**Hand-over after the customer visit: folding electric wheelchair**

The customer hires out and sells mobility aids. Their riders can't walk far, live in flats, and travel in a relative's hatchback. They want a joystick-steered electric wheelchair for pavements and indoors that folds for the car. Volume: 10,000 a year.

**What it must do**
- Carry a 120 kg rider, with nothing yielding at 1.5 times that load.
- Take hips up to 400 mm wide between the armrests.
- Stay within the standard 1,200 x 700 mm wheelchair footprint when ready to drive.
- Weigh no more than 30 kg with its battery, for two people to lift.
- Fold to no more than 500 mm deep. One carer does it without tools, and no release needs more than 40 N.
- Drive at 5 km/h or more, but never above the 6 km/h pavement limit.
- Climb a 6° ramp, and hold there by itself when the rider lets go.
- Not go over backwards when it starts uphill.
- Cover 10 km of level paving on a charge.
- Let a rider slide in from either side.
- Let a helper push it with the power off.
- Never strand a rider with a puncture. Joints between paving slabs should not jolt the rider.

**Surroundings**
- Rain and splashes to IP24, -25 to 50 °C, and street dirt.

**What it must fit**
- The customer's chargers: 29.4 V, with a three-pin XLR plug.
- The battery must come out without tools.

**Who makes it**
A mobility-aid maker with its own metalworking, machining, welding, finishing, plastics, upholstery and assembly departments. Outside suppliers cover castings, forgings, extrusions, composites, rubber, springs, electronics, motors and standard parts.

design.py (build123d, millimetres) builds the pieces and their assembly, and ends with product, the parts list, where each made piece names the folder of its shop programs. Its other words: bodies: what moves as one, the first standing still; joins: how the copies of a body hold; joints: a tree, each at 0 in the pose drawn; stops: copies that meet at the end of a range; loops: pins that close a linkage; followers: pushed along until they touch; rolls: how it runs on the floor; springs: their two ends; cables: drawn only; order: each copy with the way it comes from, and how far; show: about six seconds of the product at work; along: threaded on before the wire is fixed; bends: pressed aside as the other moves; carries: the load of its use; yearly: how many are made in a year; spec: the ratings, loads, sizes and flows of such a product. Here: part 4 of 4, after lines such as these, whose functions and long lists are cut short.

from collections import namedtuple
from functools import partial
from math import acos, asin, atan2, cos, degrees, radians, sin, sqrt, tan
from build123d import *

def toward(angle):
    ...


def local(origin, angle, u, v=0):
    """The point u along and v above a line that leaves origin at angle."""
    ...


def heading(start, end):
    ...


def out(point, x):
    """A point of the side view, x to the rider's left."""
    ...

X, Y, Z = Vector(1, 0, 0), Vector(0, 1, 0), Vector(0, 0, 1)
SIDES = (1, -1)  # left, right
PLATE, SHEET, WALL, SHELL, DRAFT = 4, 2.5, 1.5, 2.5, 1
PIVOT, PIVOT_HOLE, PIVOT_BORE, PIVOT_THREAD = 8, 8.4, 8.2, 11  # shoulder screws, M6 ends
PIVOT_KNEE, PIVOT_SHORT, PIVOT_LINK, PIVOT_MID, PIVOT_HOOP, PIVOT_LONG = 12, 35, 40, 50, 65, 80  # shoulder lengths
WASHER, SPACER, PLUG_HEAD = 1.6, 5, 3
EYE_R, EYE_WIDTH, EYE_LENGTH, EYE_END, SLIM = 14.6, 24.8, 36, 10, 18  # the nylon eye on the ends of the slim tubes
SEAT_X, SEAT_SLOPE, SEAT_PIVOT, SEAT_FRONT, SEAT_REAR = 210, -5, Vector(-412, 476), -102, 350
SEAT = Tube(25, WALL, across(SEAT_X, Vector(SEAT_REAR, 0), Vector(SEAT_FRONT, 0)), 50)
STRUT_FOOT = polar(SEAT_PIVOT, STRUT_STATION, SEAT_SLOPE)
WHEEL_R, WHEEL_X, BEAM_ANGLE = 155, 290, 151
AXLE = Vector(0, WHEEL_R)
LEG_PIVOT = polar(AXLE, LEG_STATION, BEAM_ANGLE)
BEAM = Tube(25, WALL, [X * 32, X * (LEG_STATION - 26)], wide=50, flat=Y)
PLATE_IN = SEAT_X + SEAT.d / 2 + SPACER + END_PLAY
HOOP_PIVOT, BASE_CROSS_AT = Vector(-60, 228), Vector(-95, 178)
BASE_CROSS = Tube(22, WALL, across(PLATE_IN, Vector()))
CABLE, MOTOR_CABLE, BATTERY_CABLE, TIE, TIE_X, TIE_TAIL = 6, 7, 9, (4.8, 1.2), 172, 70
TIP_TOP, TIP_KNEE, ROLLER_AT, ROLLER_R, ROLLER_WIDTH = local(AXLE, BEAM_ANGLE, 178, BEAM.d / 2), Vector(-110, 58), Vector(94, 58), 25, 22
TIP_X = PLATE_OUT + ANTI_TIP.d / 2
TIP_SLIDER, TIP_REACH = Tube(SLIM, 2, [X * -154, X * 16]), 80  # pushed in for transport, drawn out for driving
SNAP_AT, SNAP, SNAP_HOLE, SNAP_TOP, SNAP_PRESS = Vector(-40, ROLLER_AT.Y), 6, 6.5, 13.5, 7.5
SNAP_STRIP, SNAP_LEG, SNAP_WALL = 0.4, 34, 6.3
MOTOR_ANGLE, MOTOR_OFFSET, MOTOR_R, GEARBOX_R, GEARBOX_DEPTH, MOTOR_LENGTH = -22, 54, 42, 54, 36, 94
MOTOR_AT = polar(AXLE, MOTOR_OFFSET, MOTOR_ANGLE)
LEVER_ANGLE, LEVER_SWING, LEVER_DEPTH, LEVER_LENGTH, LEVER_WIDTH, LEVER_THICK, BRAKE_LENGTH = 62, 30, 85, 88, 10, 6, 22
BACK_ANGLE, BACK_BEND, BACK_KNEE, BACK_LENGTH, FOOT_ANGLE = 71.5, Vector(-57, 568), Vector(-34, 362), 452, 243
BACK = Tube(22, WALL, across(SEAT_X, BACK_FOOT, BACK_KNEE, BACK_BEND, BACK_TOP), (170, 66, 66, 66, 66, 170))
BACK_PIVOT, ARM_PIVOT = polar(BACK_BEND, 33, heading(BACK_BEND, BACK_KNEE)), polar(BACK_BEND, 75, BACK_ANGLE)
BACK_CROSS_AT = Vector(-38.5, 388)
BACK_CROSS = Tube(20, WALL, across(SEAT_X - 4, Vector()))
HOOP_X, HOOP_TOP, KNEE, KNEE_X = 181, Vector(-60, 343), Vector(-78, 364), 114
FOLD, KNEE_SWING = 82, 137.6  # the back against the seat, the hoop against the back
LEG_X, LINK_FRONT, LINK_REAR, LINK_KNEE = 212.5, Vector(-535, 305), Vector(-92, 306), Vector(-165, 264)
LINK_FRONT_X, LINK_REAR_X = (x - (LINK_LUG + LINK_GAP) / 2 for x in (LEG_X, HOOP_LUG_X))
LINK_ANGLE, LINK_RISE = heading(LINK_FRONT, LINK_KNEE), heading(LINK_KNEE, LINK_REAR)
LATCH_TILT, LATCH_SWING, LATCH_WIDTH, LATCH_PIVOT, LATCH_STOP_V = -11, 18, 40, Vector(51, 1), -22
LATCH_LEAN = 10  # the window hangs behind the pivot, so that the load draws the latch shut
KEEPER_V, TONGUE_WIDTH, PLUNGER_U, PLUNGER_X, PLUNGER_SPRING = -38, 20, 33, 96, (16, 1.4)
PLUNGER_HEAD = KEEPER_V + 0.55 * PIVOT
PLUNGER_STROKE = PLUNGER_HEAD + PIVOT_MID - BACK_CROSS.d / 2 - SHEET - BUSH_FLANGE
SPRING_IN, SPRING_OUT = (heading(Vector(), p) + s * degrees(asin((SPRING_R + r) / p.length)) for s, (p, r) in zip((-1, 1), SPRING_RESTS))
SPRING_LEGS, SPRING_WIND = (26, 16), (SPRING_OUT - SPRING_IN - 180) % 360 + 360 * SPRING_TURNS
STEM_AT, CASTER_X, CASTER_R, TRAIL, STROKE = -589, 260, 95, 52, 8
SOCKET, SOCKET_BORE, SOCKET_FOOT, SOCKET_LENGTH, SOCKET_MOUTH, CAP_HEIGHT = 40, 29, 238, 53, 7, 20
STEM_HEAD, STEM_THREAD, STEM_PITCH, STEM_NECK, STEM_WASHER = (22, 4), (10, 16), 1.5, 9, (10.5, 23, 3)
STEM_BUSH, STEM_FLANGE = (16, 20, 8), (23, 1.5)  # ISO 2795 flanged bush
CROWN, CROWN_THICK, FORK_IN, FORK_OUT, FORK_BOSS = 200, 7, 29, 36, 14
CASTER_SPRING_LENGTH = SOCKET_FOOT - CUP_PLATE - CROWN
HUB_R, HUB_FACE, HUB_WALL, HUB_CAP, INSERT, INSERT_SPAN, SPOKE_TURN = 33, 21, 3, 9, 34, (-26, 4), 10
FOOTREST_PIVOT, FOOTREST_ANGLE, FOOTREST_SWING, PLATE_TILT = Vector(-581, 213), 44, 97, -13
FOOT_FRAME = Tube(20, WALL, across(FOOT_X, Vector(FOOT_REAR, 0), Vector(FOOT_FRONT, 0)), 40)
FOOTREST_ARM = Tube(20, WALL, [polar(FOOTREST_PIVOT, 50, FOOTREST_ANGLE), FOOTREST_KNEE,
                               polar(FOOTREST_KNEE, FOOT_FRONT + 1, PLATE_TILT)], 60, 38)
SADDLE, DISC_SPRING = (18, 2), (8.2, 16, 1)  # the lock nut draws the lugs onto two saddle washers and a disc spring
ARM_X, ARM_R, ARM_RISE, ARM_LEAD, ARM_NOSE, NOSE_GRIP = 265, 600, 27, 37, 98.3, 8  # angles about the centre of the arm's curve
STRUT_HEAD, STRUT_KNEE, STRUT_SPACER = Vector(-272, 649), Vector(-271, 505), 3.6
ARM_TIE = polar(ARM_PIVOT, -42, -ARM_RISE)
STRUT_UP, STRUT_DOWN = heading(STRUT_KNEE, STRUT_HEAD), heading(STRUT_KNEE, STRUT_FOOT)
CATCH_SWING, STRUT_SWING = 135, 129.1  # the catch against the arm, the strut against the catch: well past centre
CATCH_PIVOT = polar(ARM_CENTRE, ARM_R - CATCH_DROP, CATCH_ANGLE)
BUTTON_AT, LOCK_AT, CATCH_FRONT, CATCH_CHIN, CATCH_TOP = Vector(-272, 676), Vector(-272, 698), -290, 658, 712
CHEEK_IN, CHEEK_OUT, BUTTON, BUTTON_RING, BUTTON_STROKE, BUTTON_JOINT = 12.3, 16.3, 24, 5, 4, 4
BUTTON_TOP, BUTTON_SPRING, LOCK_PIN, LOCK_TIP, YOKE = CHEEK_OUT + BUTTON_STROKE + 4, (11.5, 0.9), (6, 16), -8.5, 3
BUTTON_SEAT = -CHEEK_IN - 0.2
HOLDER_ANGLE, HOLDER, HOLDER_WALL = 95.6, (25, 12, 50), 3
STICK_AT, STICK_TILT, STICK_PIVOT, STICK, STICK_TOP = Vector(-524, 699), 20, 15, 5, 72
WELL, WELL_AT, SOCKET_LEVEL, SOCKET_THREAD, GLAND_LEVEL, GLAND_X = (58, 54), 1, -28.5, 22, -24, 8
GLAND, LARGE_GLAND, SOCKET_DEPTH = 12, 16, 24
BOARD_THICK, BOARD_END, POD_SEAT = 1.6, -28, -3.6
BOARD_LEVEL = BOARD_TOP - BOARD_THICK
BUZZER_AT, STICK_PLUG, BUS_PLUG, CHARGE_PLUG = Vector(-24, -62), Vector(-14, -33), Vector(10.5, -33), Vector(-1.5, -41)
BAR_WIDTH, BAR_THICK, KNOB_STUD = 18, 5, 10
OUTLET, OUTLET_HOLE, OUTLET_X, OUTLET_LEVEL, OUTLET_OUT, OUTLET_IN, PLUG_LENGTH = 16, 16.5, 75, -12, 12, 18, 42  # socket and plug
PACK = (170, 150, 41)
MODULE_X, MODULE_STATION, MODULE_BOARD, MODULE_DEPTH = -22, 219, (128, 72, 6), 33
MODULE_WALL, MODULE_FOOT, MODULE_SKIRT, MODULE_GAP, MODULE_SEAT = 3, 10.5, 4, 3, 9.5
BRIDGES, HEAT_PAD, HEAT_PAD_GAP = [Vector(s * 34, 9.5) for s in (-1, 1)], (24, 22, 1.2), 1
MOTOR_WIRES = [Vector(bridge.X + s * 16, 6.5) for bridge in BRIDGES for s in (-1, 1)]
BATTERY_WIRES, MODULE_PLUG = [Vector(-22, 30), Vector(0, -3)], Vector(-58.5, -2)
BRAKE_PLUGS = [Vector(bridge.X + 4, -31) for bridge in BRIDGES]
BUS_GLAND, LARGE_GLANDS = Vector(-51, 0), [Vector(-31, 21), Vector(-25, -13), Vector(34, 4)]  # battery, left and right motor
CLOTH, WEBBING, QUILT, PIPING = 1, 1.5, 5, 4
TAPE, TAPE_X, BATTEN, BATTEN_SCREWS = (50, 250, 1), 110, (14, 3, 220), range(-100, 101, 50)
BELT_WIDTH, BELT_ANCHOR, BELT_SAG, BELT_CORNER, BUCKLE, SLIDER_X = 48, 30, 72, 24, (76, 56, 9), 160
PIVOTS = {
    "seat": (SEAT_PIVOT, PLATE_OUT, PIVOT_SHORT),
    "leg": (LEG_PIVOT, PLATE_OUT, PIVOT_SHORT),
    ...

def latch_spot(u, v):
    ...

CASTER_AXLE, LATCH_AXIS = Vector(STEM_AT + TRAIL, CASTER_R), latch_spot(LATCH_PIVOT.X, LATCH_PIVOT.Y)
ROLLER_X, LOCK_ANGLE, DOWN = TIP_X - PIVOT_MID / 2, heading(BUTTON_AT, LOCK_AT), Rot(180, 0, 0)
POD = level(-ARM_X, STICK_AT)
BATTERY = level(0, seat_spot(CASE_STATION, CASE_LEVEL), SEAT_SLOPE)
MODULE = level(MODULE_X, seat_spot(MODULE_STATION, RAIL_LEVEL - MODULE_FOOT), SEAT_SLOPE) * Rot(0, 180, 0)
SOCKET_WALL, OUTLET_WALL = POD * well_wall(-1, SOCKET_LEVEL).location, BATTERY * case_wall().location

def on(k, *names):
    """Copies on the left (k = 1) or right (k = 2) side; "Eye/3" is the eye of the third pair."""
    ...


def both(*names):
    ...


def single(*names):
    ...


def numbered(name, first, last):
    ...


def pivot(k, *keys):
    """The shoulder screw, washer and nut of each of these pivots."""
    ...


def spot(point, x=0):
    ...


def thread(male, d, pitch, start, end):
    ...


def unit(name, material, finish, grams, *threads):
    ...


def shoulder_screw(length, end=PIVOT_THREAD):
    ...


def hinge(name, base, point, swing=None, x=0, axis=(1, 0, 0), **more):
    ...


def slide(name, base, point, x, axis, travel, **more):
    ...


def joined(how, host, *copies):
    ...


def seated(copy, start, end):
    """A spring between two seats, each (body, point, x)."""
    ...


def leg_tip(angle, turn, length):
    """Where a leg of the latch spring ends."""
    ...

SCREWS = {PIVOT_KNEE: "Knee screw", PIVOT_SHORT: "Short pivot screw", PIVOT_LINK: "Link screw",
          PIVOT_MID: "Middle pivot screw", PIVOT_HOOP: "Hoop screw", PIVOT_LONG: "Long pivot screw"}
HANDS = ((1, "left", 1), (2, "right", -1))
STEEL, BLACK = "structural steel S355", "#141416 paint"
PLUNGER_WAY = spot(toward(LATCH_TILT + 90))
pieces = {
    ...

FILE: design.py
    "Battery socket nut": unit(f"ring nut M{OUTLET} x 1", "PA6", "black plastic", 1, thread(False, OUTLET, 1, Vector(), Z * 4)),
    "Large gland nut": unit(f"gland lock nut M{LARGE_GLAND} x 1.5", "PA6", "black plastic", 1, thread(False, LARGE_GLAND, 1.5, Vector(), Z * 5)),
    "Thermal pad": unit("thermal pad 3 W/mK, {} x {} x {}".format(*HEAT_PAD), "silicone", "grey rubber", 2),
    "Stem bush": unit("flanged oil-filled bush ISO 2795 {} x {} x {}".format(*STEM_BUSH), "sintered bronze", "bronze", 7),
    **{name: {**unit(f"V-spring snap button {SNAP}, solid head, for {SLIM} tube", "stainless spring steel 301", "stainless steel", grams),
              "flexible": True} for name, grams in (("Snap spring", 1), ("Snap button", 2))},
    **{name: unit(f"hook-and-loop tape {TAPE[0]} x {TAPE[1]}", "fabric", "#19191b fabric", 4) for name in ("Hook tape", "Loop tape")},
    **{f"{name} piping": unit(f"piping cord {PIPING} x {length}", "fabric", "#19191b fabric", length // 200)
       for name, length in (("Seat", 1160), ("Back", 1190), ("Flap", 410))},
    "Lap belt": {**unit(f"lap belt {BELT_WIDTH} mm with side-release buckle and slider", "fabric", "#252527 fabric", 130),
                 "flexible": True},
    **{name: shoulder_screw(length) for length, name in SCREWS.items()}, "Plunger": shoulder_screw(PIVOT_MID, 6),
    **{name: {**unit(f"cable tie {TIE[0]} x {length}", "PA6", "black plastic", 1), "flexible": True}
       for name, length in (("Cable tie", 160), ("Arm tie", 100))},
    "Plunger nut": {"bought": "DIN1587 M6", "finish": BLACK},
    "Stem washer": unit("thick washer {} x {} x {}".format(*STEM_WASHER), "steel", "zinc steel", 8),
    "Rivet nut": unit("rivet nut M6", "steel", "zinc steel", 4, thread(False, 6, 1, Vector(), Z * 14)),
    "Star knob": unit(f"star knob 32, M6 x {KNOB_STUD}", "PA6", "black plastic", 10, thread(True, 6, 1, Vector(), Z * -KNOB_STUD)),
    **{name: unit(f"ribbed tube plug {stock.d}", "HDPE", "black plastic", 3)
       for name, stock in (("Large plug", SEAT), ("Middle plug", BACK), ("Small plug", FOOT_FRAME), ("Slider plug", TIP_SLIDER))},
    **{name: unit(f"ribbed oval tube plug {stock.wide} x {stock.d}", "HDPE", "black plastic", 5)
       for name, stock in (("Beam plug", BEAM), ("Footrest plug", FOOTREST_ARM))},
    **{f"{name} {ring} ring": {"bought": f"BEARING {size}"}
       for name, size in (("Swivel", 6804), ("Wheel", 608)) for ring in ("inner", "outer")},

    "Gland": {"bought": f"GLAND M{GLAND}"}, "Large gland": {"bought": f"GLAND M{LARGE_GLAND}"},
    "Disc spring": unit(f"disc spring DIN 2093 A {DISC_SPRING[1]}, 1000 N", "stainless spring steel 301", "stainless steel", 1),
    "Saddle washer": unit(f"nylon saddle washer M{PIVOT} for {FOOTREST_ARM.d} tube", "PA6", "black plastic", 1),
    "Nylon washer": {"bought": "NYLON M8", "finish": "black plastic"},
    "Lock pin": {"bought": "ISO2338 6x16"},
    **{name: {"bought": size, "finish": "zinc steel"} for name, size in {
        "Gland nut": "ISO4035 M12x1.5", "Plunger washer": "ISO7089 M8", "Caster axle": "ISO7380 M8x85", "Axle nut": "ISO7040 M8",
        "Stem nut": "ISO7040 M10", "Wheel washer": "ISO7089 M12", "Wheel nut": "ISO7040 M12",
        "Thread-locked screw": "ISO4762 M6x16", "Belt screw": "ISO7380 M6x35", "Washer": "ISO7089 M6", "Lock nut": "ISO7040 M6",
        "Mudguard screw": "TAPPING 4.2x16", "Big screw": "TAPPING 4.2x13", "Hanger screw": "TAPPING 4.2x9.5",
        "Footplate screw": "TAPPING 4.2x25", "Small screw": "TAPPING 3.5x16", "Joystick screw": "TAPPING 3.5x9.5",
        "Button screw": "TAPPING 3.5x32", "Cover screw": "ISO4762 M4x12",
        "Thread-locked module screw": "ISO4762 M4x8"}.items()},
}

FRONT_FRAME = ["Front cross tube-1", "Stop pin-3", *both("Front leg", "Leg boss", "Socket web", "Caster socket", "Leg lug", "Inner leg lug", "Footrest lug")]
CONTROLLER = [*single("Controller top", "Controller base", "Key film", "Board", "Boot", "Joystick",
                      "Charging socket", "Socket nut", "Gland", "Gland nut", "Bracket"),
              *both("Joystick screw"), *numbered("Small screw", 5, 10), *numbered("Big screw", 21, 22)]
BATTERY_BOX = [*single("Battery lid", "Battery tray", "Battery hanger", "Cell pack", "Battery socket", "Battery socket nut", "Battery plug"),
               *numbered("Hanger screw", 1, 3), *numbered("Small screw", 11, 14)]
DRIVE_MODULE = [*single("Module base", "Module cover", "Drive board"), *both("Thermal pad"), "Gland-2", "Gland nut-2",
                *numbered("Large gland", 1, 3), *numbered("Large gland nut", 1, 3),
                *numbered("Cover screw", 1, 4), *numbered("Thread-locked module screw", 1, 4)]

bodies = {
    "chassis": both("Beam"),
    "seat": [*single("Seat frame", "Seat sling", "Seat foam", "Seat cover", "Seat lining", "Seat piping", "Rivet nut", "Bearer", "Rear bearer"),
             *both("Seat ear", "Seat ear/2", "Battery rail", "Strut post", "Large plug", "Nylon washer", "Batten", "Hook tape", "Loop tape"),
             *numbered("Big screw", 1, 10), *BATTERY_BOX, *DRIVE_MODULE, "Star knob-2",
             *pivot(1, "back", "strut foot"), *pivot(2, "back", "strut foot")],
    "back": [*single("Back frame", "Back cross tube", "Back sling", "Back foam", "Back cover", "Back lining", "Back piping",
                     "Head flap", "Flap band", "Flap piping", "Lap belt", "Latch spring"), *numbered("Big screw", 11, 20),
             *both("Upper knee", "Latch lug", "Plunger plate", "Plunger spring", "Arm post", "Middle plug", "Batten/2", "Hook tape/2",
                   "Loop tape/2", "Bush/3", "Bush/4", "Bush/5", "Nylon washer/3", "Belt screw", "Washer/14", "Lock nut/14"),
             "Stop pin-4", "Stop pin-5", "Middle pivot screw-4", "Washer-26", "Lock nut-26", *pivot(1, "arm"), *pivot(2, "arm")],
    "latch": ["Latch-1"],
    "hoop": [*single("Hoop", "Keeper"),
             *both("Hoop sleeve", "Hoop lug", "Inner hoop lug", "Lower knee", "Bush", "Bush/2", "Middle plug/2",
                   "Nylon washer/2", "Nylon washer/6", "Nylon washer/7"),
             *pivot(1, "knee", "link rear"), *pivot(2, "knee", "link rear")],
    "front frame": [*FRONT_FRAME, *both("Leg disc", "Leg disc/2", "Socket cap", "Swivel outer ring",
                                        "Swivel outer ring/2", "Large plug/2", "Nylon washer/4", "Nylon washer/5"),
                    "Disc spring-1", "Middle pivot screw-3", "Washer-25", "Lock nut-25", *pivot(1, "link front"), *pivot(2, "link front")],
    "footrest": [*single("Footrest arm", "Footrest frame", "Footplate", "Footrest plug"),
                 *both("Small plug", "Saddle washer"), *numbered("Footplate screw", 1, 4)],
    "stick": single("Stick", "Stick knob"),
}
joints = [
    hinge("seat", "chassis", SEAT_PIVOT),
    hinge("back", "seat", BACK_PIVOT, [0, FOLD], after={"latch": LATCH_SWING, "left catch": 0, "right catch": 0}),
    hinge("latch", "back", LATCH_AXIS, [0, LATCH_SWING]),
    hinge("hoop", "chassis", HOOP_PIVOT),
    hinge("front frame", "chassis", LEG_PIVOT),
    hinge("footrest", "front frame", FOOTREST_PIVOT, [-FOOTREST_SWING, 0], holds_by=["Saddle washer-2", "Footrest lug-2"]),
]
loops = [{"between": ["back", "hoop"], "at": spot(KNEE), "axis": [1, 0, 0]}]
stops = [{"joint": joint, "at": at, "between": copies} for joint, at, *copies in (
    ("back", 0, "Back frame-1", "Stop pin-1"), ("back", FOLD, "Upper knee-1", "Hoop-1"),
    ("latch", 0, "Latch-1", "Stop pin-4"), ("latch", LATCH_SWING, "Latch-1", "Stop pin-5"),
    ("footrest", 0, "Footrest arm-1", "Stop pin-3"), ("footrest", -FOOTREST_SWING, "Footrest arm-1", "Front cross tube-1"))]
springs = [seated("Latch spring-1", ("back", leg_tip(SPRING_IN, 90, SPRING_LEGS[0]), -3.3),
                  ("latch", leg_tip(SPRING_OUT, -90, SPRING_LEGS[1]), 3.3))]
followers = []
joins = [  # the frames are MIG welded
    *joined("weld", "Front cross tube-1", *both("Front leg", "Inner leg lug", "Footrest lug")),
    *joined("weld", "Stop pin-3", *both("Footrest lug")),
    *joined("weld", "Footrest frame-1", "Footrest arm-1"),
    *joined("weld", "Hoop-1", "Keeper-1", *both("Hoop sleeve", "Hoop lug", "Inner hoop lug", "Lower knee")),
    *joined("weld", "Back frame-1", "Back cross tube-1", *both("Arm post")),
    *joined("weld", "Back cross tube-1", *both("Upper knee", "Latch lug", "Plunger plate")),
    *joined("weld", "Stop pin-4", *both("Latch lug")), *joined("weld", "Stop pin-5", *both("Latch lug")),
    *joined("weld", "Seat frame-1", "Bearer-1", "Rear bearer-1", *both("Seat ear", "Seat ear/2", "Strut post")),
    *joined("weld", "Bearer-1", *both("Battery rail")), *joined("weld", "Rear bearer-1", *both("Battery rail")),
    ["Holder-1", "Arm tube-2", "weld"], ["Rivet nut-1", "Bearer-1", "crimp"], ["Cell pack-1", "Battery tray-1", "glue"],
    ["Key film-1", "Controller top-1", "glue"], ["Boot-1", "Controller top-1", "snap"], ["Stick knob-1", "Stick-1", "press"],
    *joined("press", "Seat frame-1", *both("Large plug")),
    *joined("press", "Back frame-1", *both("Middle plug")), *joined("press", "Hoop-1", *both("Middle plug/2")),
    *joined("press", "Footrest frame-1", *both("Small plug")), ["Footrest plug-1", "Footrest arm-1", "press"],
    *joined("sew", "Seat cover-1", "Seat lining-1", "Seat piping-1"),
    *joined("sew", "Back cover-1", "Back lining-1", "Back piping-1", "Head flap-1"), *joined("sew", "Head flap-1", "Flap band-1", "Flap piping-1"),
    *joined("sew", "Seat sling-1", *both("Hook tape")), *joined("sew", "Seat lining-1", *both("Loop tape")),
    *joined("sew", "Back sling-1", *both("Hook tape/2")), *joined("sew", "Back lining-1", *both("Loop tape/2")),
    ["Cable tie-1", "Base cross tube-1", "tie"], ["Arm tie-1", "Arm tube-2", "tie"],
]

for k, hand, s in HANDS:
    catch, link, motor = single(*[f"{hand.title()} {name}" for name in ("catch", "link", "gearmotor")])
    bodies |= {f"{hand} {name}": copies for name, copies in {
        "link": [link, *on(k, "Eye", "Eye/2")],
        "plunger": on(k, "Plunger", "Plunger washer", "Plunger nut"),
        "swivel": on(k, "Swivel inner ring", "Swivel inner ring/2", "Stem bush", "Stem bush/2", "Stem spacer", "Spring cup", "Caster spring"),
        "fork": on(k, "Fork", "Stem", "Stem washer", "Stem nut", "Caster axle", "Axle nut",
                   "Axle spacer", "Collar", "Collar/2", "Wheel inner ring", "Wheel inner ring/2"),
        "caster": on(k, "Caster hub", "Caster tyre", "Wheel outer ring", "Wheel outer ring/2"),
        "wheel": on(k, "Drive hub", "Hub insert", "Drive tyre", "Hub cap", "Output shaft", "Key", "Wheel washer", "Wheel nut"),
        "brake": on(k, "Brake lever"), "roller": on(k, "Roller"),
        "anti-tip": [*on(k, "Anti-tip slider", "Snap spring", "Slider plug"), *pivot(k, "roller")], "snap": on(k, "Snap button"),
        "arm": on(k, "Arm tube", "Arm pad", "Pad nose", "Eye/3", "Catch lug", "Catch lug/2", "Catch tongue"),
        "catch": [catch, *on(k, "Button spring", "Strut spacer", "Strut spacer/2"), *pivot(k, "catch", "strut head")],
        "button": on(k, "Button", "Yoke", "Button screw", "Lock pin"),
        "strut": on(k, "Strut", "Eye/4")}.items()}
    joints += [
        hinge(f"{hand} link", "hoop", LINK_REAR, x=s * LINK_REAR_X),
        slide(f"{hand} plunger", "back", latch_spot(PLUNGER_U, 0), s * PLUNGER_X, PLUNGER_WAY, [-PLUNGER_STROKE, 0]),
        hinge(f"{hand} swivel", "front frame", Vector(STEM_AT, SOCKET_FOOT), x=s * CASTER_X, axis=Z),
        slide(f"{hand} fork", f"{hand} swivel", Vector(STEM_AT, CROWN), s * CASTER_X, [0, 0, 1], [0, STROKE]),
        hinge(f"{hand} caster", f"{hand} fork", CASTER_AXLE, x=s * CASTER_X),
        hinge(f"{hand} wheel", "chassis", AXLE, x=s * WHEEL_X),
        hinge(f"{hand} brake", "chassis", MOTOR_AT, [0, LEVER_SWING],
              s * (PLATE_IN - LEVER_DEPTH), holds_by=[motor, *on(k, "Brake lever")]),
        slide(f"{hand} anti-tip", "chassis", ROLLER_AT, s * TIP_X, [0, 1, 0], [0, -TIP_SLIDER.path[0].X], comes_out=True,
              after={f"{hand} snap": SNAP_PRESS}, holds_by=on(k, "Snap button", "Anti-tip tube")),
        hinge(f"{hand} snap", f"{hand} anti-tip", SNAP_AT + X * SNAP_LEG, [0, SNAP_PRESS], s * (TIP_X - SNAP_WALL), Z * s,
              flexes=f"Snap spring-{k}"),
        hinge(f"{hand} roller", f"{hand} anti-tip", ROLLER_AT, x=s * ROLLER_X),
        hinge(f"{hand} arm", "back", ARM_PIVOT, x=s * ARM_X),
        hinge(f"{hand} catch", f"{hand} arm", CATCH_PIVOT, [0, CATCH_SWING], s * ARM_X,
              after={f"{hand} button": BUTTON_STROKE, "back": 0}),
        slide(f"{hand} button", f"{hand} catch", BUTTON_AT, s * ARM_X, [-s, 0, 0], [0, BUTTON_STROKE]),
        hinge(f"{hand} strut", "seat", STRUT_FOOT, x=s * ARM_X)]
    loops += [{"between": [f"{hand} link", "front frame"], "at": spot(LINK_FRONT, s * LINK_FRONT_X), "axis": [1, 0, 0]},
              {"between": [f"{hand} catch", f"{hand} strut"], "at": spot(STRUT_HEAD, s * ARM_X), "axis": [1, 0, 0]}]
    stops += [{"joint": f"{hand} {joint}", "at": at, "between": copies} for joint, at, *copies in (
        ("fork", 0, *on(k, "Stem washer", "Swivel inner ring/2")), ("fork", STROKE, *on(k, "Fork", "Spring cup")),
        ("plunger", -PLUNGER_STROKE, *on(k, "Plunger nut", "Bush/5")),
        ("button", 0, *on(k, "Yoke"), catch), ("button", BUTTON_STROKE, *on(k, "Button"), catch), ("catch", 0, catch, *on(k, "Arm tube")),
        ("catch", CATCH_SWING, catch, *on(k, "Strut")), ("anti-tip", 0, pivot(k, "roller")[0], *on(k, "Anti-tip tube")))]
    followers += [{"joint": f"{hand} plunger", "between": [*on(k, "Plunger"), "Keeper-1"], "toward": -1}]
    springs += [
        seated(f"Caster spring-{k}", (f"{hand} fork", Vector(STEM_AT, CROWN), s * CASTER_X),
               (f"{hand} swivel", Vector(STEM_AT, CROWN + CASTER_SPRING_LENGTH), s * CASTER_X)),
        seated(f"Plunger spring-{k}", (f"{hand} plunger", latch_spot(PLUNGER_U, PLUNGER_HEAD + WASHER), s * PLUNGER_X),
               ("back", latch_spot(PLUNGER_U, BACK_CROSS.d / 2), s * PLUNGER_X)),
        seated(f"Button spring-{k}", (f"{hand} catch", BUTTON_AT, s * (ARM_X + BUTTON_SEAT)),
               (f"{hand} button", BUTTON_AT, s * (ARM_X + BUTTON_TOP - SHELL)))]
    joins += [["Base cross tube-1", f"Motor plate-{k}", "weld"]]
    for how, host, *guests in (
            ("weld", "Beam", "Elbow plate", "Motor plate", "Anti-tip tube"), ("weld", "Motor plate", "Stop pin", "Anti-tip tube"),
            ("weld", "Front leg", "Leg boss", "Leg lug", "Socket web"), ("weld", "Socket web", "Caster socket"),
            ("weld", "Arm tube", "Catch lug", "Catch lug/2", "Catch tongue"), ("press", "Arm tube", "Pad nose"),
            ("glue", "Arm tube", "Arm pad"), ("press", "Leg boss", "Leg disc", "Leg disc/2"), ("press", "Front leg", "Large plug/2"),
            ("press", "Anti-tip slider", "Slider plug"), ("clamp", "Anti-tip slider", "Snap spring"), ("press", "Beam", "Beam plug"),
            ("press", "Swivel inner ring", "Stem bush"), ("press", "Swivel inner ring/2", "Stem bush/2"),
            ("press", "Caster socket", "Swivel outer ring", "Swivel outer ring/2", "Socket cap"), ("press", "Fork", "Stem"),
            ("press", "Caster hub", "Wheel outer ring", "Wheel outer ring/2"), ("press", "Caster hub", "Caster tyre"),
            ("press", "Drive hub", "Drive tyre", "Hub cap"),
            ("overmould", "Hub insert", "Drive hub"), ("press", "Yoke", "Lock pin")):
        joins += joined(how, *on(k, host, *guests))
bodies["right arm"] += [*CONTROLLER, "Holder-1", "Star knob-1", "Arm tie-1"]
joints += [{"name": "stick", "type": "ball", "on": "right arm", "moves": "stick", "at": spot(STICK_AT + Y * STICK_PIVOT, -ARM_X),
            "axis": [0, 0, 1], "range": [-STICK_TILT, STICK_TILT], "holds_by": ["Joystick-1", "Stick-1"]}]


# Order of assembly
def way(angle, length=1):
    return spot(toward(angle) * length)


def put(direction, travel, *steps):
    """A step for each copy, or list of copies that go in together."""
    return [{"put": step if isinstance(step, list) else [step], "from": direction, "travel": travel} for step in steps]


def fit(direction, travel, *names, sides=(1, 2)):
    """The same steps on each side, mirrored."""
    return [step for name in names for k in sides
            for step in put([direction[0] * SIDES[k - 1], *direction[1:]], travel, on(k, *name.split("+")))]


def group(name, first, steps, *arrival):
    """Built aside on its first copy; then it comes from a direction, or along a path of several moves."""
    how = {"from": arrival[0], "travel": arrival[1]} if len(arrival) == 2 else {"path": arrival[0]}
    return [{"group": name, "steps": [{"put": [first]}, *steps]}, {"put": [f"@{name}"], **how}]


def bolt(*keys, sides=(1, 2)):
    steps = []
    for key in keys:
        for k in sides:
            (screw, washer, nut), s = pivot(k, key), SIDES[k - 1]
            steps += put([s, 0, 0], PIVOTS[key][2] + 15, screw) + put([-s, 0, 0], 14, washer, nut)
    return steps


OUT, IN, UP, BELOW, REAR, FRONT = [1, 0, 0], [-1, 0, 0], [0, 0, 1], [0, 0, -1], [0, 1, 0], [0, -1, 0]
SEAT_UP, SEAT_DOWN, SEAT_AHEAD, SEAT_BEHIND = (way(SEAT_SLOPE + a) for a in (90, -90, 180, 0))
BACK_AHEAD, BACK_BEHIND = way(BACK_ANGLE + 90), way(BACK_ANGLE - 90)

order = [
    {"put": ["Base cross tube-1"]}, *fit(OUT, 30, "Motor plate", "Beam"), *fit(IN, 20, "Stop pin", "Elbow plate"),
    *fit(way(BEAM_ANGLE + 90), 40, "Anti-tip tube"), *fit(way(BEAM_ANGLE - 180), 15, "Beam plug"),
    *group("hoop", "Hoop-1", [
        *fit(OUT, 60, "Hoop sleeve"), *fit(IN, 20, "Hoop lug"), *fit(way(heading(HOOP_TOP, KNEE)), 30, "Lower knee"),
        *fit(way(heading(HOOP_TOP, LINK_REAR)), 30, "Inner hoop lug"),
        *put(REAR, 30, "Keeper-1"), *fit(OUT, 15, "Bush"), *fit(IN, 15, "Bush/2"), *fit(BELOW, 20, "Middle plug/2")], UP, 200),
    *bolt("hoop"),
    *group("front frame", "Front cross tube-1", [
        *fit(OUT, 30, "Front leg", "Socket web", "Caster socket"), *fit(way(40), 30, "Leg boss"), *fit(REAR, 30, "Leg lug", "Inner leg lug"),
        *fit(way(-45), 30, "Footrest lug"), *put(OUT, 60, "Stop pin-3"), *fit(OUT, 20, "Leg disc"), *fit(IN, 20, "Leg disc/2"),
        *fit(BELOW, 20, "Large plug/2", "Swivel inner ring+Swivel outer ring"),
        *fit(UP, 60, "Stem bush", "Stem spacer", "Stem bush/2", "Swivel inner ring/2+Swivel outer ring/2")], FRONT, 150),
    *bolt("leg")]
for k, hand, s in HANDS:
    eyes = fit(way(LINK_ANGLE + 180), 60, "Eye", sides=[k]) + fit(way(LINK_RISE), 60, "Eye/2", sides=[k])
    order += group(f"{hand} link", f"{hand.title()} link-1", eyes, [[0, 0, -60], [-70 * s, 0, 0], [0, 0, 310]])
    inserts = fit(FRONT, 70, "Snap spring+Snap button", sides=[k]) + fit(REAR, 20, "Slider plug", sides=[k])
    order += group(f"{hand} anti-tip", f"Anti-tip slider-{k}", inserts, REAR, 160)
order += [
    *fit(BELOW, 30, *[f"Nylon washer/{n}" for n in range(4, 8)]), *bolt("link front", "link rear"),
    *group("seat", "Seat frame-1", [
        *put(SEAT_BEHIND, 400, "Bearer-1"), *fit(SEAT_DOWN, 30, "Battery rail"), *put(SEAT_BEHIND, 220, "Rear bearer-1"), *fit(IN, 20, "Seat ear"),
        *fit(OUT, 20, "Seat ear/2", "Strut post"), *fit(SEAT_BEHIND, 20, "Large plug"), *put(SEAT_AHEAD, 20, "Rivet nut-1"),
        *group("drive module", "Module base-1", [
            *put(SEAT_DOWN, 30, both("Thermal pad"), "Drive board-1"),
            *group("module cover", "Module cover-1", [
                *put(SEAT_DOWN, 15, ["Gland-2", *numbered("Large gland", 1, 3)]),
                *put(SEAT_UP, 35, ["Gland nut-2", *numbered("Large gland nut", 1, 3)])], SEAT_DOWN, 35),
            *put(SEAT_DOWN, 45, numbered("Cover screw", 1, 4))], SEAT_DOWN, 40),
        *put(SEAT_UP, 30, numbered("Thread-locked module screw", 1, 4)),
        *group("seat sling", "Seat sling-1", put(SEAT_UP, 10, both("Hook tape")), SEAT_UP, 40),
        *fit(OUT, 25, "Batten"), *put(SEAT_DOWN, 20, numbered("Big screw", 1, 10))], UP, 150),
    *fit(UP, 40, "Spacer"), *bolt("seat"),
    *group("back", "Back cross tube-1", [
        *fit(way(LATCH_TILT), 30, "Latch lug"), *put(OUT, 60, "Stop pin-4", "Stop pin-5"),
        *fit(PLUNGER_WAY, 20, "Plunger plate"), *fit(OUT, 110, "Upper knee"),
        {"put": ["Back frame-1"], "turn": {"at": spot(BACK_CROSS_AT), "axis": way(-2), "angle": 25}, "from": REAR, "travel": 200},
        *fit(OUT, 20, "Arm post", "Bush/3"), *fit(IN, 20, "Bush/4"), *fit(way(FOOT_ANGLE), 20, "Middle plug"),
        *fit(PLUNGER_WAY, 20, "Bush/5"), *fit(way(LATCH_TILT - 90), 70, "Plunger spring", "Plunger washer", "Plunger"),
        *fit(PLUNGER_WAY, 20, "Plunger nut"),
        {"put": ["Latch-1"], "path": [way(LATCH_TILT + LATCH_LEAN + 90, 39.5), way(LATCH_TILT + LATCH_LEAN + 105, 70)]},
        *put(way(90 + LATCH_LEAN), 40, "Latch spring-1"), *put(OUT, 65, "Middle pivot screw-4"), *put(IN, 14, "Washer-26", "Lock nut-26"),
        *group("back sling", "Back sling-1", put(BACK_AHEAD, 10, both("Hook tape/2")), BACK_AHEAD, 40),
        *fit(OUT, 25, "Batten/2"), *put(BACK_BEHIND, 20, numbered("Big screw", 11, 20))],
        [way(LATCH_TILT, 6.7), way(45, 250)]),
    *fit(OUT, 10, "Nylon washer"), *fit(FRONT, 30, "Nylon washer/2"), *bolt("back", "knee"), *fit(IN, 20, "Roller"), *bolt("roller"),
    *put(OUT, 40, "Left elbow cover-1"), *put(IN, 40, "Right elbow cover-1"), *fit(IN, 20, "Small screw", "Small screw/2"),
    *group("footrest", "Footrest arm-1", [
        *put(way(PLATE_TILT + 180), 30, "Footrest frame-1"), *fit(way(PLATE_TILT), 20, "Small plug"),
        *put(way(FOOTREST_ANGLE), 20, "Footrest plug-1"), *fit(OUT, 20, "Saddle washer"),
        *put(way(PLATE_TILT + 90), 30, "Footplate-1", numbered("Footplate screw", 1, 4))], way(FOOTREST_ANGLE - 90), 60),
    *put(BELOW, 30, "Disc spring-1"),
    *put(OUT, 65, "Middle pivot screw-3"), *put(IN, 14, "Washer-25", "Lock nut-25")]
for k, hand, s in HANDS:
    here, outside, inside = partial(fit, sides=[k]), [s, 0, 0], [-s, 0, 0]
    order += [
        *group(f"{hand} fork", f"Fork-{k}", here(BELOW, 130, "Stem") + here(UP, 110, "Caster spring", "Spring cup"), BELOW, 100),
        *here(UP, 30, "Stem washer", "Stem nut", "Socket cap"),
        *group(f"{hand} caster", f"Caster hub-{k}", [
            *here(OUT, 60, "Caster tyre", "Wheel inner ring+Wheel outer ring"),
            *here(IN, 60, "Axle spacer", "Wheel inner ring/2+Wheel outer ring/2")], BELOW, 120),
        *here(BELOW, 30, "Collar", "Collar/2"), *here(OUT, 95, "Caster axle"), *here(IN, 20, "Axle nut"),
        *put(inside, 90, [f"{hand.title()} gearmotor-1", *on(k, "Output shaft", "Brake lever")]),
        *here(OUT, 25, "Thread-locked screw", "Thread-locked screw/2", "Thread-locked screw/3", "Mudguard"),
        *here(IN, 20, "Mudguard screw", "Mudguard screw/2"), *here(way(SPOKE_TURN), 10, "Key"),
        *group(f"{hand} wheel", f"Hub insert-{k}", here(OUT, 60, "Drive hub", "Drive tyre"), outside, 80),
        *here(OUT, 30, "Wheel washer", "Wheel nut", "Hub cap"),
        *group(f"{hand} arm", f"Arm tube-{k}", [
            *here(OUT, 10, "Catch lug"), *here(IN, 10, "Catch lug/2", "Catch tongue"), *(put(BELOW, 20, "Holder-1") if s < 0 else []),
            *here(way(-ARM_RISE), 60, "Eye/3"), *here(UP, 40, "Arm pad"), *here(way(ARM_NOSE + 90), 30, "Pad nose"),
            *put(BELOW, 80, f"{hand.title()} catch-1"), *bolt("catch", sides=[k]), *here(OUT, 50, "Button spring", "Button"),
            *group(f"{hand} yoke", f"Yoke-{k}", here(OUT, 20, "Lock pin"), inside, 30), *here(IN, 40, "Button screw"),
            *group(f"{hand} strut", f"Strut-{k}", here(way(STRUT_DOWN), 60, "Eye/4"), BELOW, 50),
            *here(BELOW, 30, "Strut spacer", "Strut spacer/2"), *bolt("strut head", sides=[k])], outside, 40),
        *here(OUT, 10, "Nylon washer/3"), *bolt("arm", "strut foot", sides=[k])]
order += [
    *group("battery", "Battery tray-1", [
        *put(way(SEAT_SLOPE - DRAFT), 25, "Battery socket-1"), *put(way(SEAT_SLOPE - DRAFT + 180), 25, "Battery socket nut-1"),
        *put(SEAT_UP, 60, "Cell pack-1", "Battery lid-1", "Battery hanger-1", numbered("Hanger screw", 1, 3)),
        *put(SEAT_DOWN, 45, numbered("Small screw", 11, 14))], SEAT_AHEAD, 330),
    *put(SEAT_AHEAD, 20, "Star knob-2"), *put(way(SEAT_SLOPE - DRAFT), 20, "Battery plug-1"),
    *group("controller", "Controller top-1", [
        *put(UP, 30, "Key film-1", "Boot-1"), *put(BELOW, 80, ["Joystick-1", "Stick-1"], both("Joystick screw"), "Board-1"),
        *put(UP, 40, "Stick knob-1"),
        *group("controller base", "Controller base-1", [
            *put(UP, 40, "Socket nut-1"), *put(way(105), 40, "Gland nut-1"),
            *put(way(180 + DRAFT), 35, "Charging socket-1"), *put(way(-DRAFT), 20, "Gland-1")], BELOW, 30),
        *put(BELOW, 65, numbered("Small screw", 5, 10), "Bracket-1", numbered("Big screw", 21, 22))], way(HOLDER_ANGLE + 90), 80),
    *put(way(HOLDER_ANGLE + 180), 20, "Star knob-1"),
    *group("seat cushion", "Seat cover-1", [
        *put(SEAT_UP, 20, "Seat piping-1"), *put(SEAT_DOWN, 60, "Seat foam-1"),
        *group("seat lining", "Seat lining-1", put(SEAT_DOWN, 10, both("Loop tape")), SEAT_DOWN, 10)], SEAT_AHEAD, 450),
    *group("back cushion", "Back cover-1", [
        *group("head flap", "Head flap-1", put(way(BACK_ANGLE), 220, "Flap band-1") + put(BACK_AHEAD, 20, "Flap piping-1"), way(BACK_ANGLE), 220),
        *put(BACK_BEHIND, 30, "Back piping-1"), *put(BACK_BEHIND, 60, "Back foam-1"),
        *group("back lining", "Back lining-1", put(BACK_BEHIND, 10, both("Loop tape/2")), BACK_BEHIND, 10)], way(BACK_ANGLE), 540),
    *put(BACK_AHEAD, 80, "Lap belt-1"), *fit(OUT, 45, "Washer/14", "Belt screw"), *fit(IN, 14, "Lock nut/14"),
    {"put": ["Cable tie-1"], "in_place": "tied"}, {"put": ["Arm tie-1"], "in_place": "tied"}]


# Cables
def lead(d, *runs, finish="black rubber"):
    """A cable: each run of points is tied to one body, and between runs it hangs free."""
    through = []
    for body, *points in runs:
        legs = [(Vector(b) - Vector(a)).normalized() for a, b in zip(points, points[1:])]
        through += [[body, list(p), list((a + b).normalized())] for p, a, b in zip(points, legs[:1] + legs, legs + legs[-1:])]
    return {"d": d, "finish": finish, "through": through}


def within(place, *points):
    return [(place * Pos(p)).position for p in points]


def module_lead(pad, gland):
    """From the drive board down through a gland."""
    return within(MODULE, out(pad, MODULE_GAP + BOARD_THICK), *[out(gland, MODULE_DEPTH + z) for z in (-10, 25, 38)])


PLUG = [Vector(-240, -345, 680), Vector(-240, -300, 640)]
TIED, MOTOR_TOP = BASE_CROSS_AT + Y * (BASE_CROSS.d + MOTOR_CABLE) / 2, MOTOR_AT + Y * MOTOR_R
BATTERY_LEAD, LEFT_LEAD, RIGHT_LEAD = (module_lead(*p) for p in zip((BATTERY_WIRES[0], *MOTOR_WIRES[1:3]), LARGE_GLANDS))

ARM_RUN = ("right arm", *within(POD, out(BUS_PLUG, BOARD_LEVEL), (14, -22, -6), (14, 2, -12), *[(GLAND_X, y, GLAND_LEVEL) for y in (18, 54)]),
           (-248, -455, 682), (-243, -400, 698), (-240, -362, 692), *PLUG, (-240, -262, 625), (-240, -205, 648), (-240, -150, 662),
           *[spot(local(ARM_TIE, -ARM_RISE, u, -(SLIM + CABLE) / 2), -ARM_X) for u in (-8, 3)], (-255, -62, 624), (-245, -60, 600))
cables = [
    # six cores from the controller to the drive module, by way of a locking plug: battery, ground, key, two for data, inhibit
    lead(CABLE, ARM_RUN, ("seat", (-238, -165, 556), (-236, -192, 528), (-234, -194, 450), (-195, -190, 420), (-120, -175, 350),
                          (-30, -175, 316), *module_lead(MODULE_PLUG, BUS_GLAND)[::-1])),
    lead(12, ("right arm", *PLUG)), lead(13, ("right arm", *[PLUG[0] + (PLUG[1] - PLUG[0]) * t for t in (0.45, 0.65)]), finish="chrome"),
    # two cores of 2.5 mm2: from the cells to their socket, and from the plug to the drive module
    lead(BATTERY_CABLE, ("seat", *within(OUTLET_WALL, Z * -OUTLET_IN), *within(BATTERY, (OUTLET_X, PACK[1] / 2, OUTLET_LEVEL)))),
    lead(BATTERY_CABLE, ("seat", *BATTERY_LEAD, (40, -160, 318), (70, -165, 345), *within(OUTLET_WALL, Z * 60, Z * PLUG_LENGTH))),
    # to each motor two cores of 1.5 mm2, and two to its brake coil and lever switch
    lead(MOTOR_CABLE, ("seat", *LEFT_LEAD, (45, -228, 320), (110, -232, 375), (150, -232, 425), (172, -240, 415), (172, -239, 405)),
         ("chassis", (178, -133, 300), (196, -103, 215),
          spot(TIED, TIE_X + 8), spot(TIED, TIE_X - 8), (150, -70, 200), (165, -10, 205), spot(MOTOR_TOP, 180))),
    lead(MOTOR_CABLE, ("seat", *RIGHT_LEAD, (-90, -215, 325), (-125, -235, 375), (-130, -275, 395)),
         ("chassis", (-130, -305, 355), (-130, -305, 312), (-130, -270, 290), (-125, -140, 235), (-150, -20, 205), spot(MOTOR_TOP, -180))),
    *[lead(3, ("seat", *within(MODULE, *[out(plug, MODULE_GAP + z) for z in (BOARD_THICK, 14)]), motor[1]))
      for plug, motor in zip(BRAKE_PLUGS, (LEFT_LEAD, RIGHT_LEAD))],
    # inside the controller, to charging socket and joystick
    lead(3, ("right arm", *within(POD, (0, 3, SOCKET_LEVEL), (0, 8, -18), (0, -5, -8), (0, -30, -7), out(CHARGE_PLUG, BOARD_LEVEL)))),
    lead(3, ("right arm", *within(POD, (-8, -10, 0), (-10, -16, -6), (-13, -28, -7), out(STICK_PLUG, BOARD_LEVEL)))),
]
wheels = [[f"{hand} {name}", f"{tyre}-{k}"] for name, tyre in (("wheel", "Drive tyre"), ("caster", "Caster tyre")) for k, hand, _ in HANDS]
loads = [{"on": "Footplate-1", "newtons": 250}, {"on": "Arm pad-1", "newtons": 400},
         {"on": "Back cover-1", "newtons": 400, "way": BACK_BEHIND}, {"joint": "left wheel", "newton_metres": 24},
         {"on": "Roller-1", "newtons": 735, "way": UP}]

product = {
    "name": "Folding electric wheelchair", "yearly": 10000, "pieces": pieces, "bodies": bodies, "joins": joins, "joints": joints,
    "loops": loops, "stops": stops, "followers": followers, "springs": springs, "cables": cables, "order": order,
    "bends": [["Boot-1", "Stick-1"], ["Boot-1", "Stick knob-1"], ["Seat cover-1", "Lap belt-1"]],
    "rolls": {"along": FRONT, "wheels": wheels},
    "carries": [{"on": ["Seat cover-1"], "newtons": 1180}],
    "spec": {"size": [1080, 640, 1014], "volts": 24, "watts": 500, "ip": 24, "run_hours": 3, "loads": loads,
             "use": "vehicle, outdoor", "celsius": [-25, 50]},
    "show": [{"move": {"left snap": SNAP_PRESS, "right snap": SNAP_PRESS}, "seconds": 0.1},
             {"move": {"left anti-tip": TIP_REACH, "right anti-tip": TIP_REACH}, "seconds": 0.5},
             {"move": {"left snap": 0, "right snap": 0}, "seconds": 0.1},
             {"light": True, "seconds": 0.2},
             {"move": {"stick.tilt": 15}, "seconds": 0.3},
             {"move": {"roll": 400}, "seconds": 1.2},
             {"move": {"stick.tilt": 0}, "seconds": 0.2},
             {"move": {"footrest": -FOOTREST_SWING, "left button": BUTTON_STROKE}, "seconds": 0.6},
             {"move": {"left catch": CATCH_SWING, "right catch": 0, "back": 0}, "seconds": 0.7},
             {"move": {"left catch": 0, "right catch": 0, "back": 0}, "seconds": 0.6},
             {"move": {"latch": LATCH_SWING, "left button": 0}, "seconds": 0.3},
             {"move": {"back": FOLD, "left catch": 0, "right catch": 0}, "seconds": 1.9}],
}
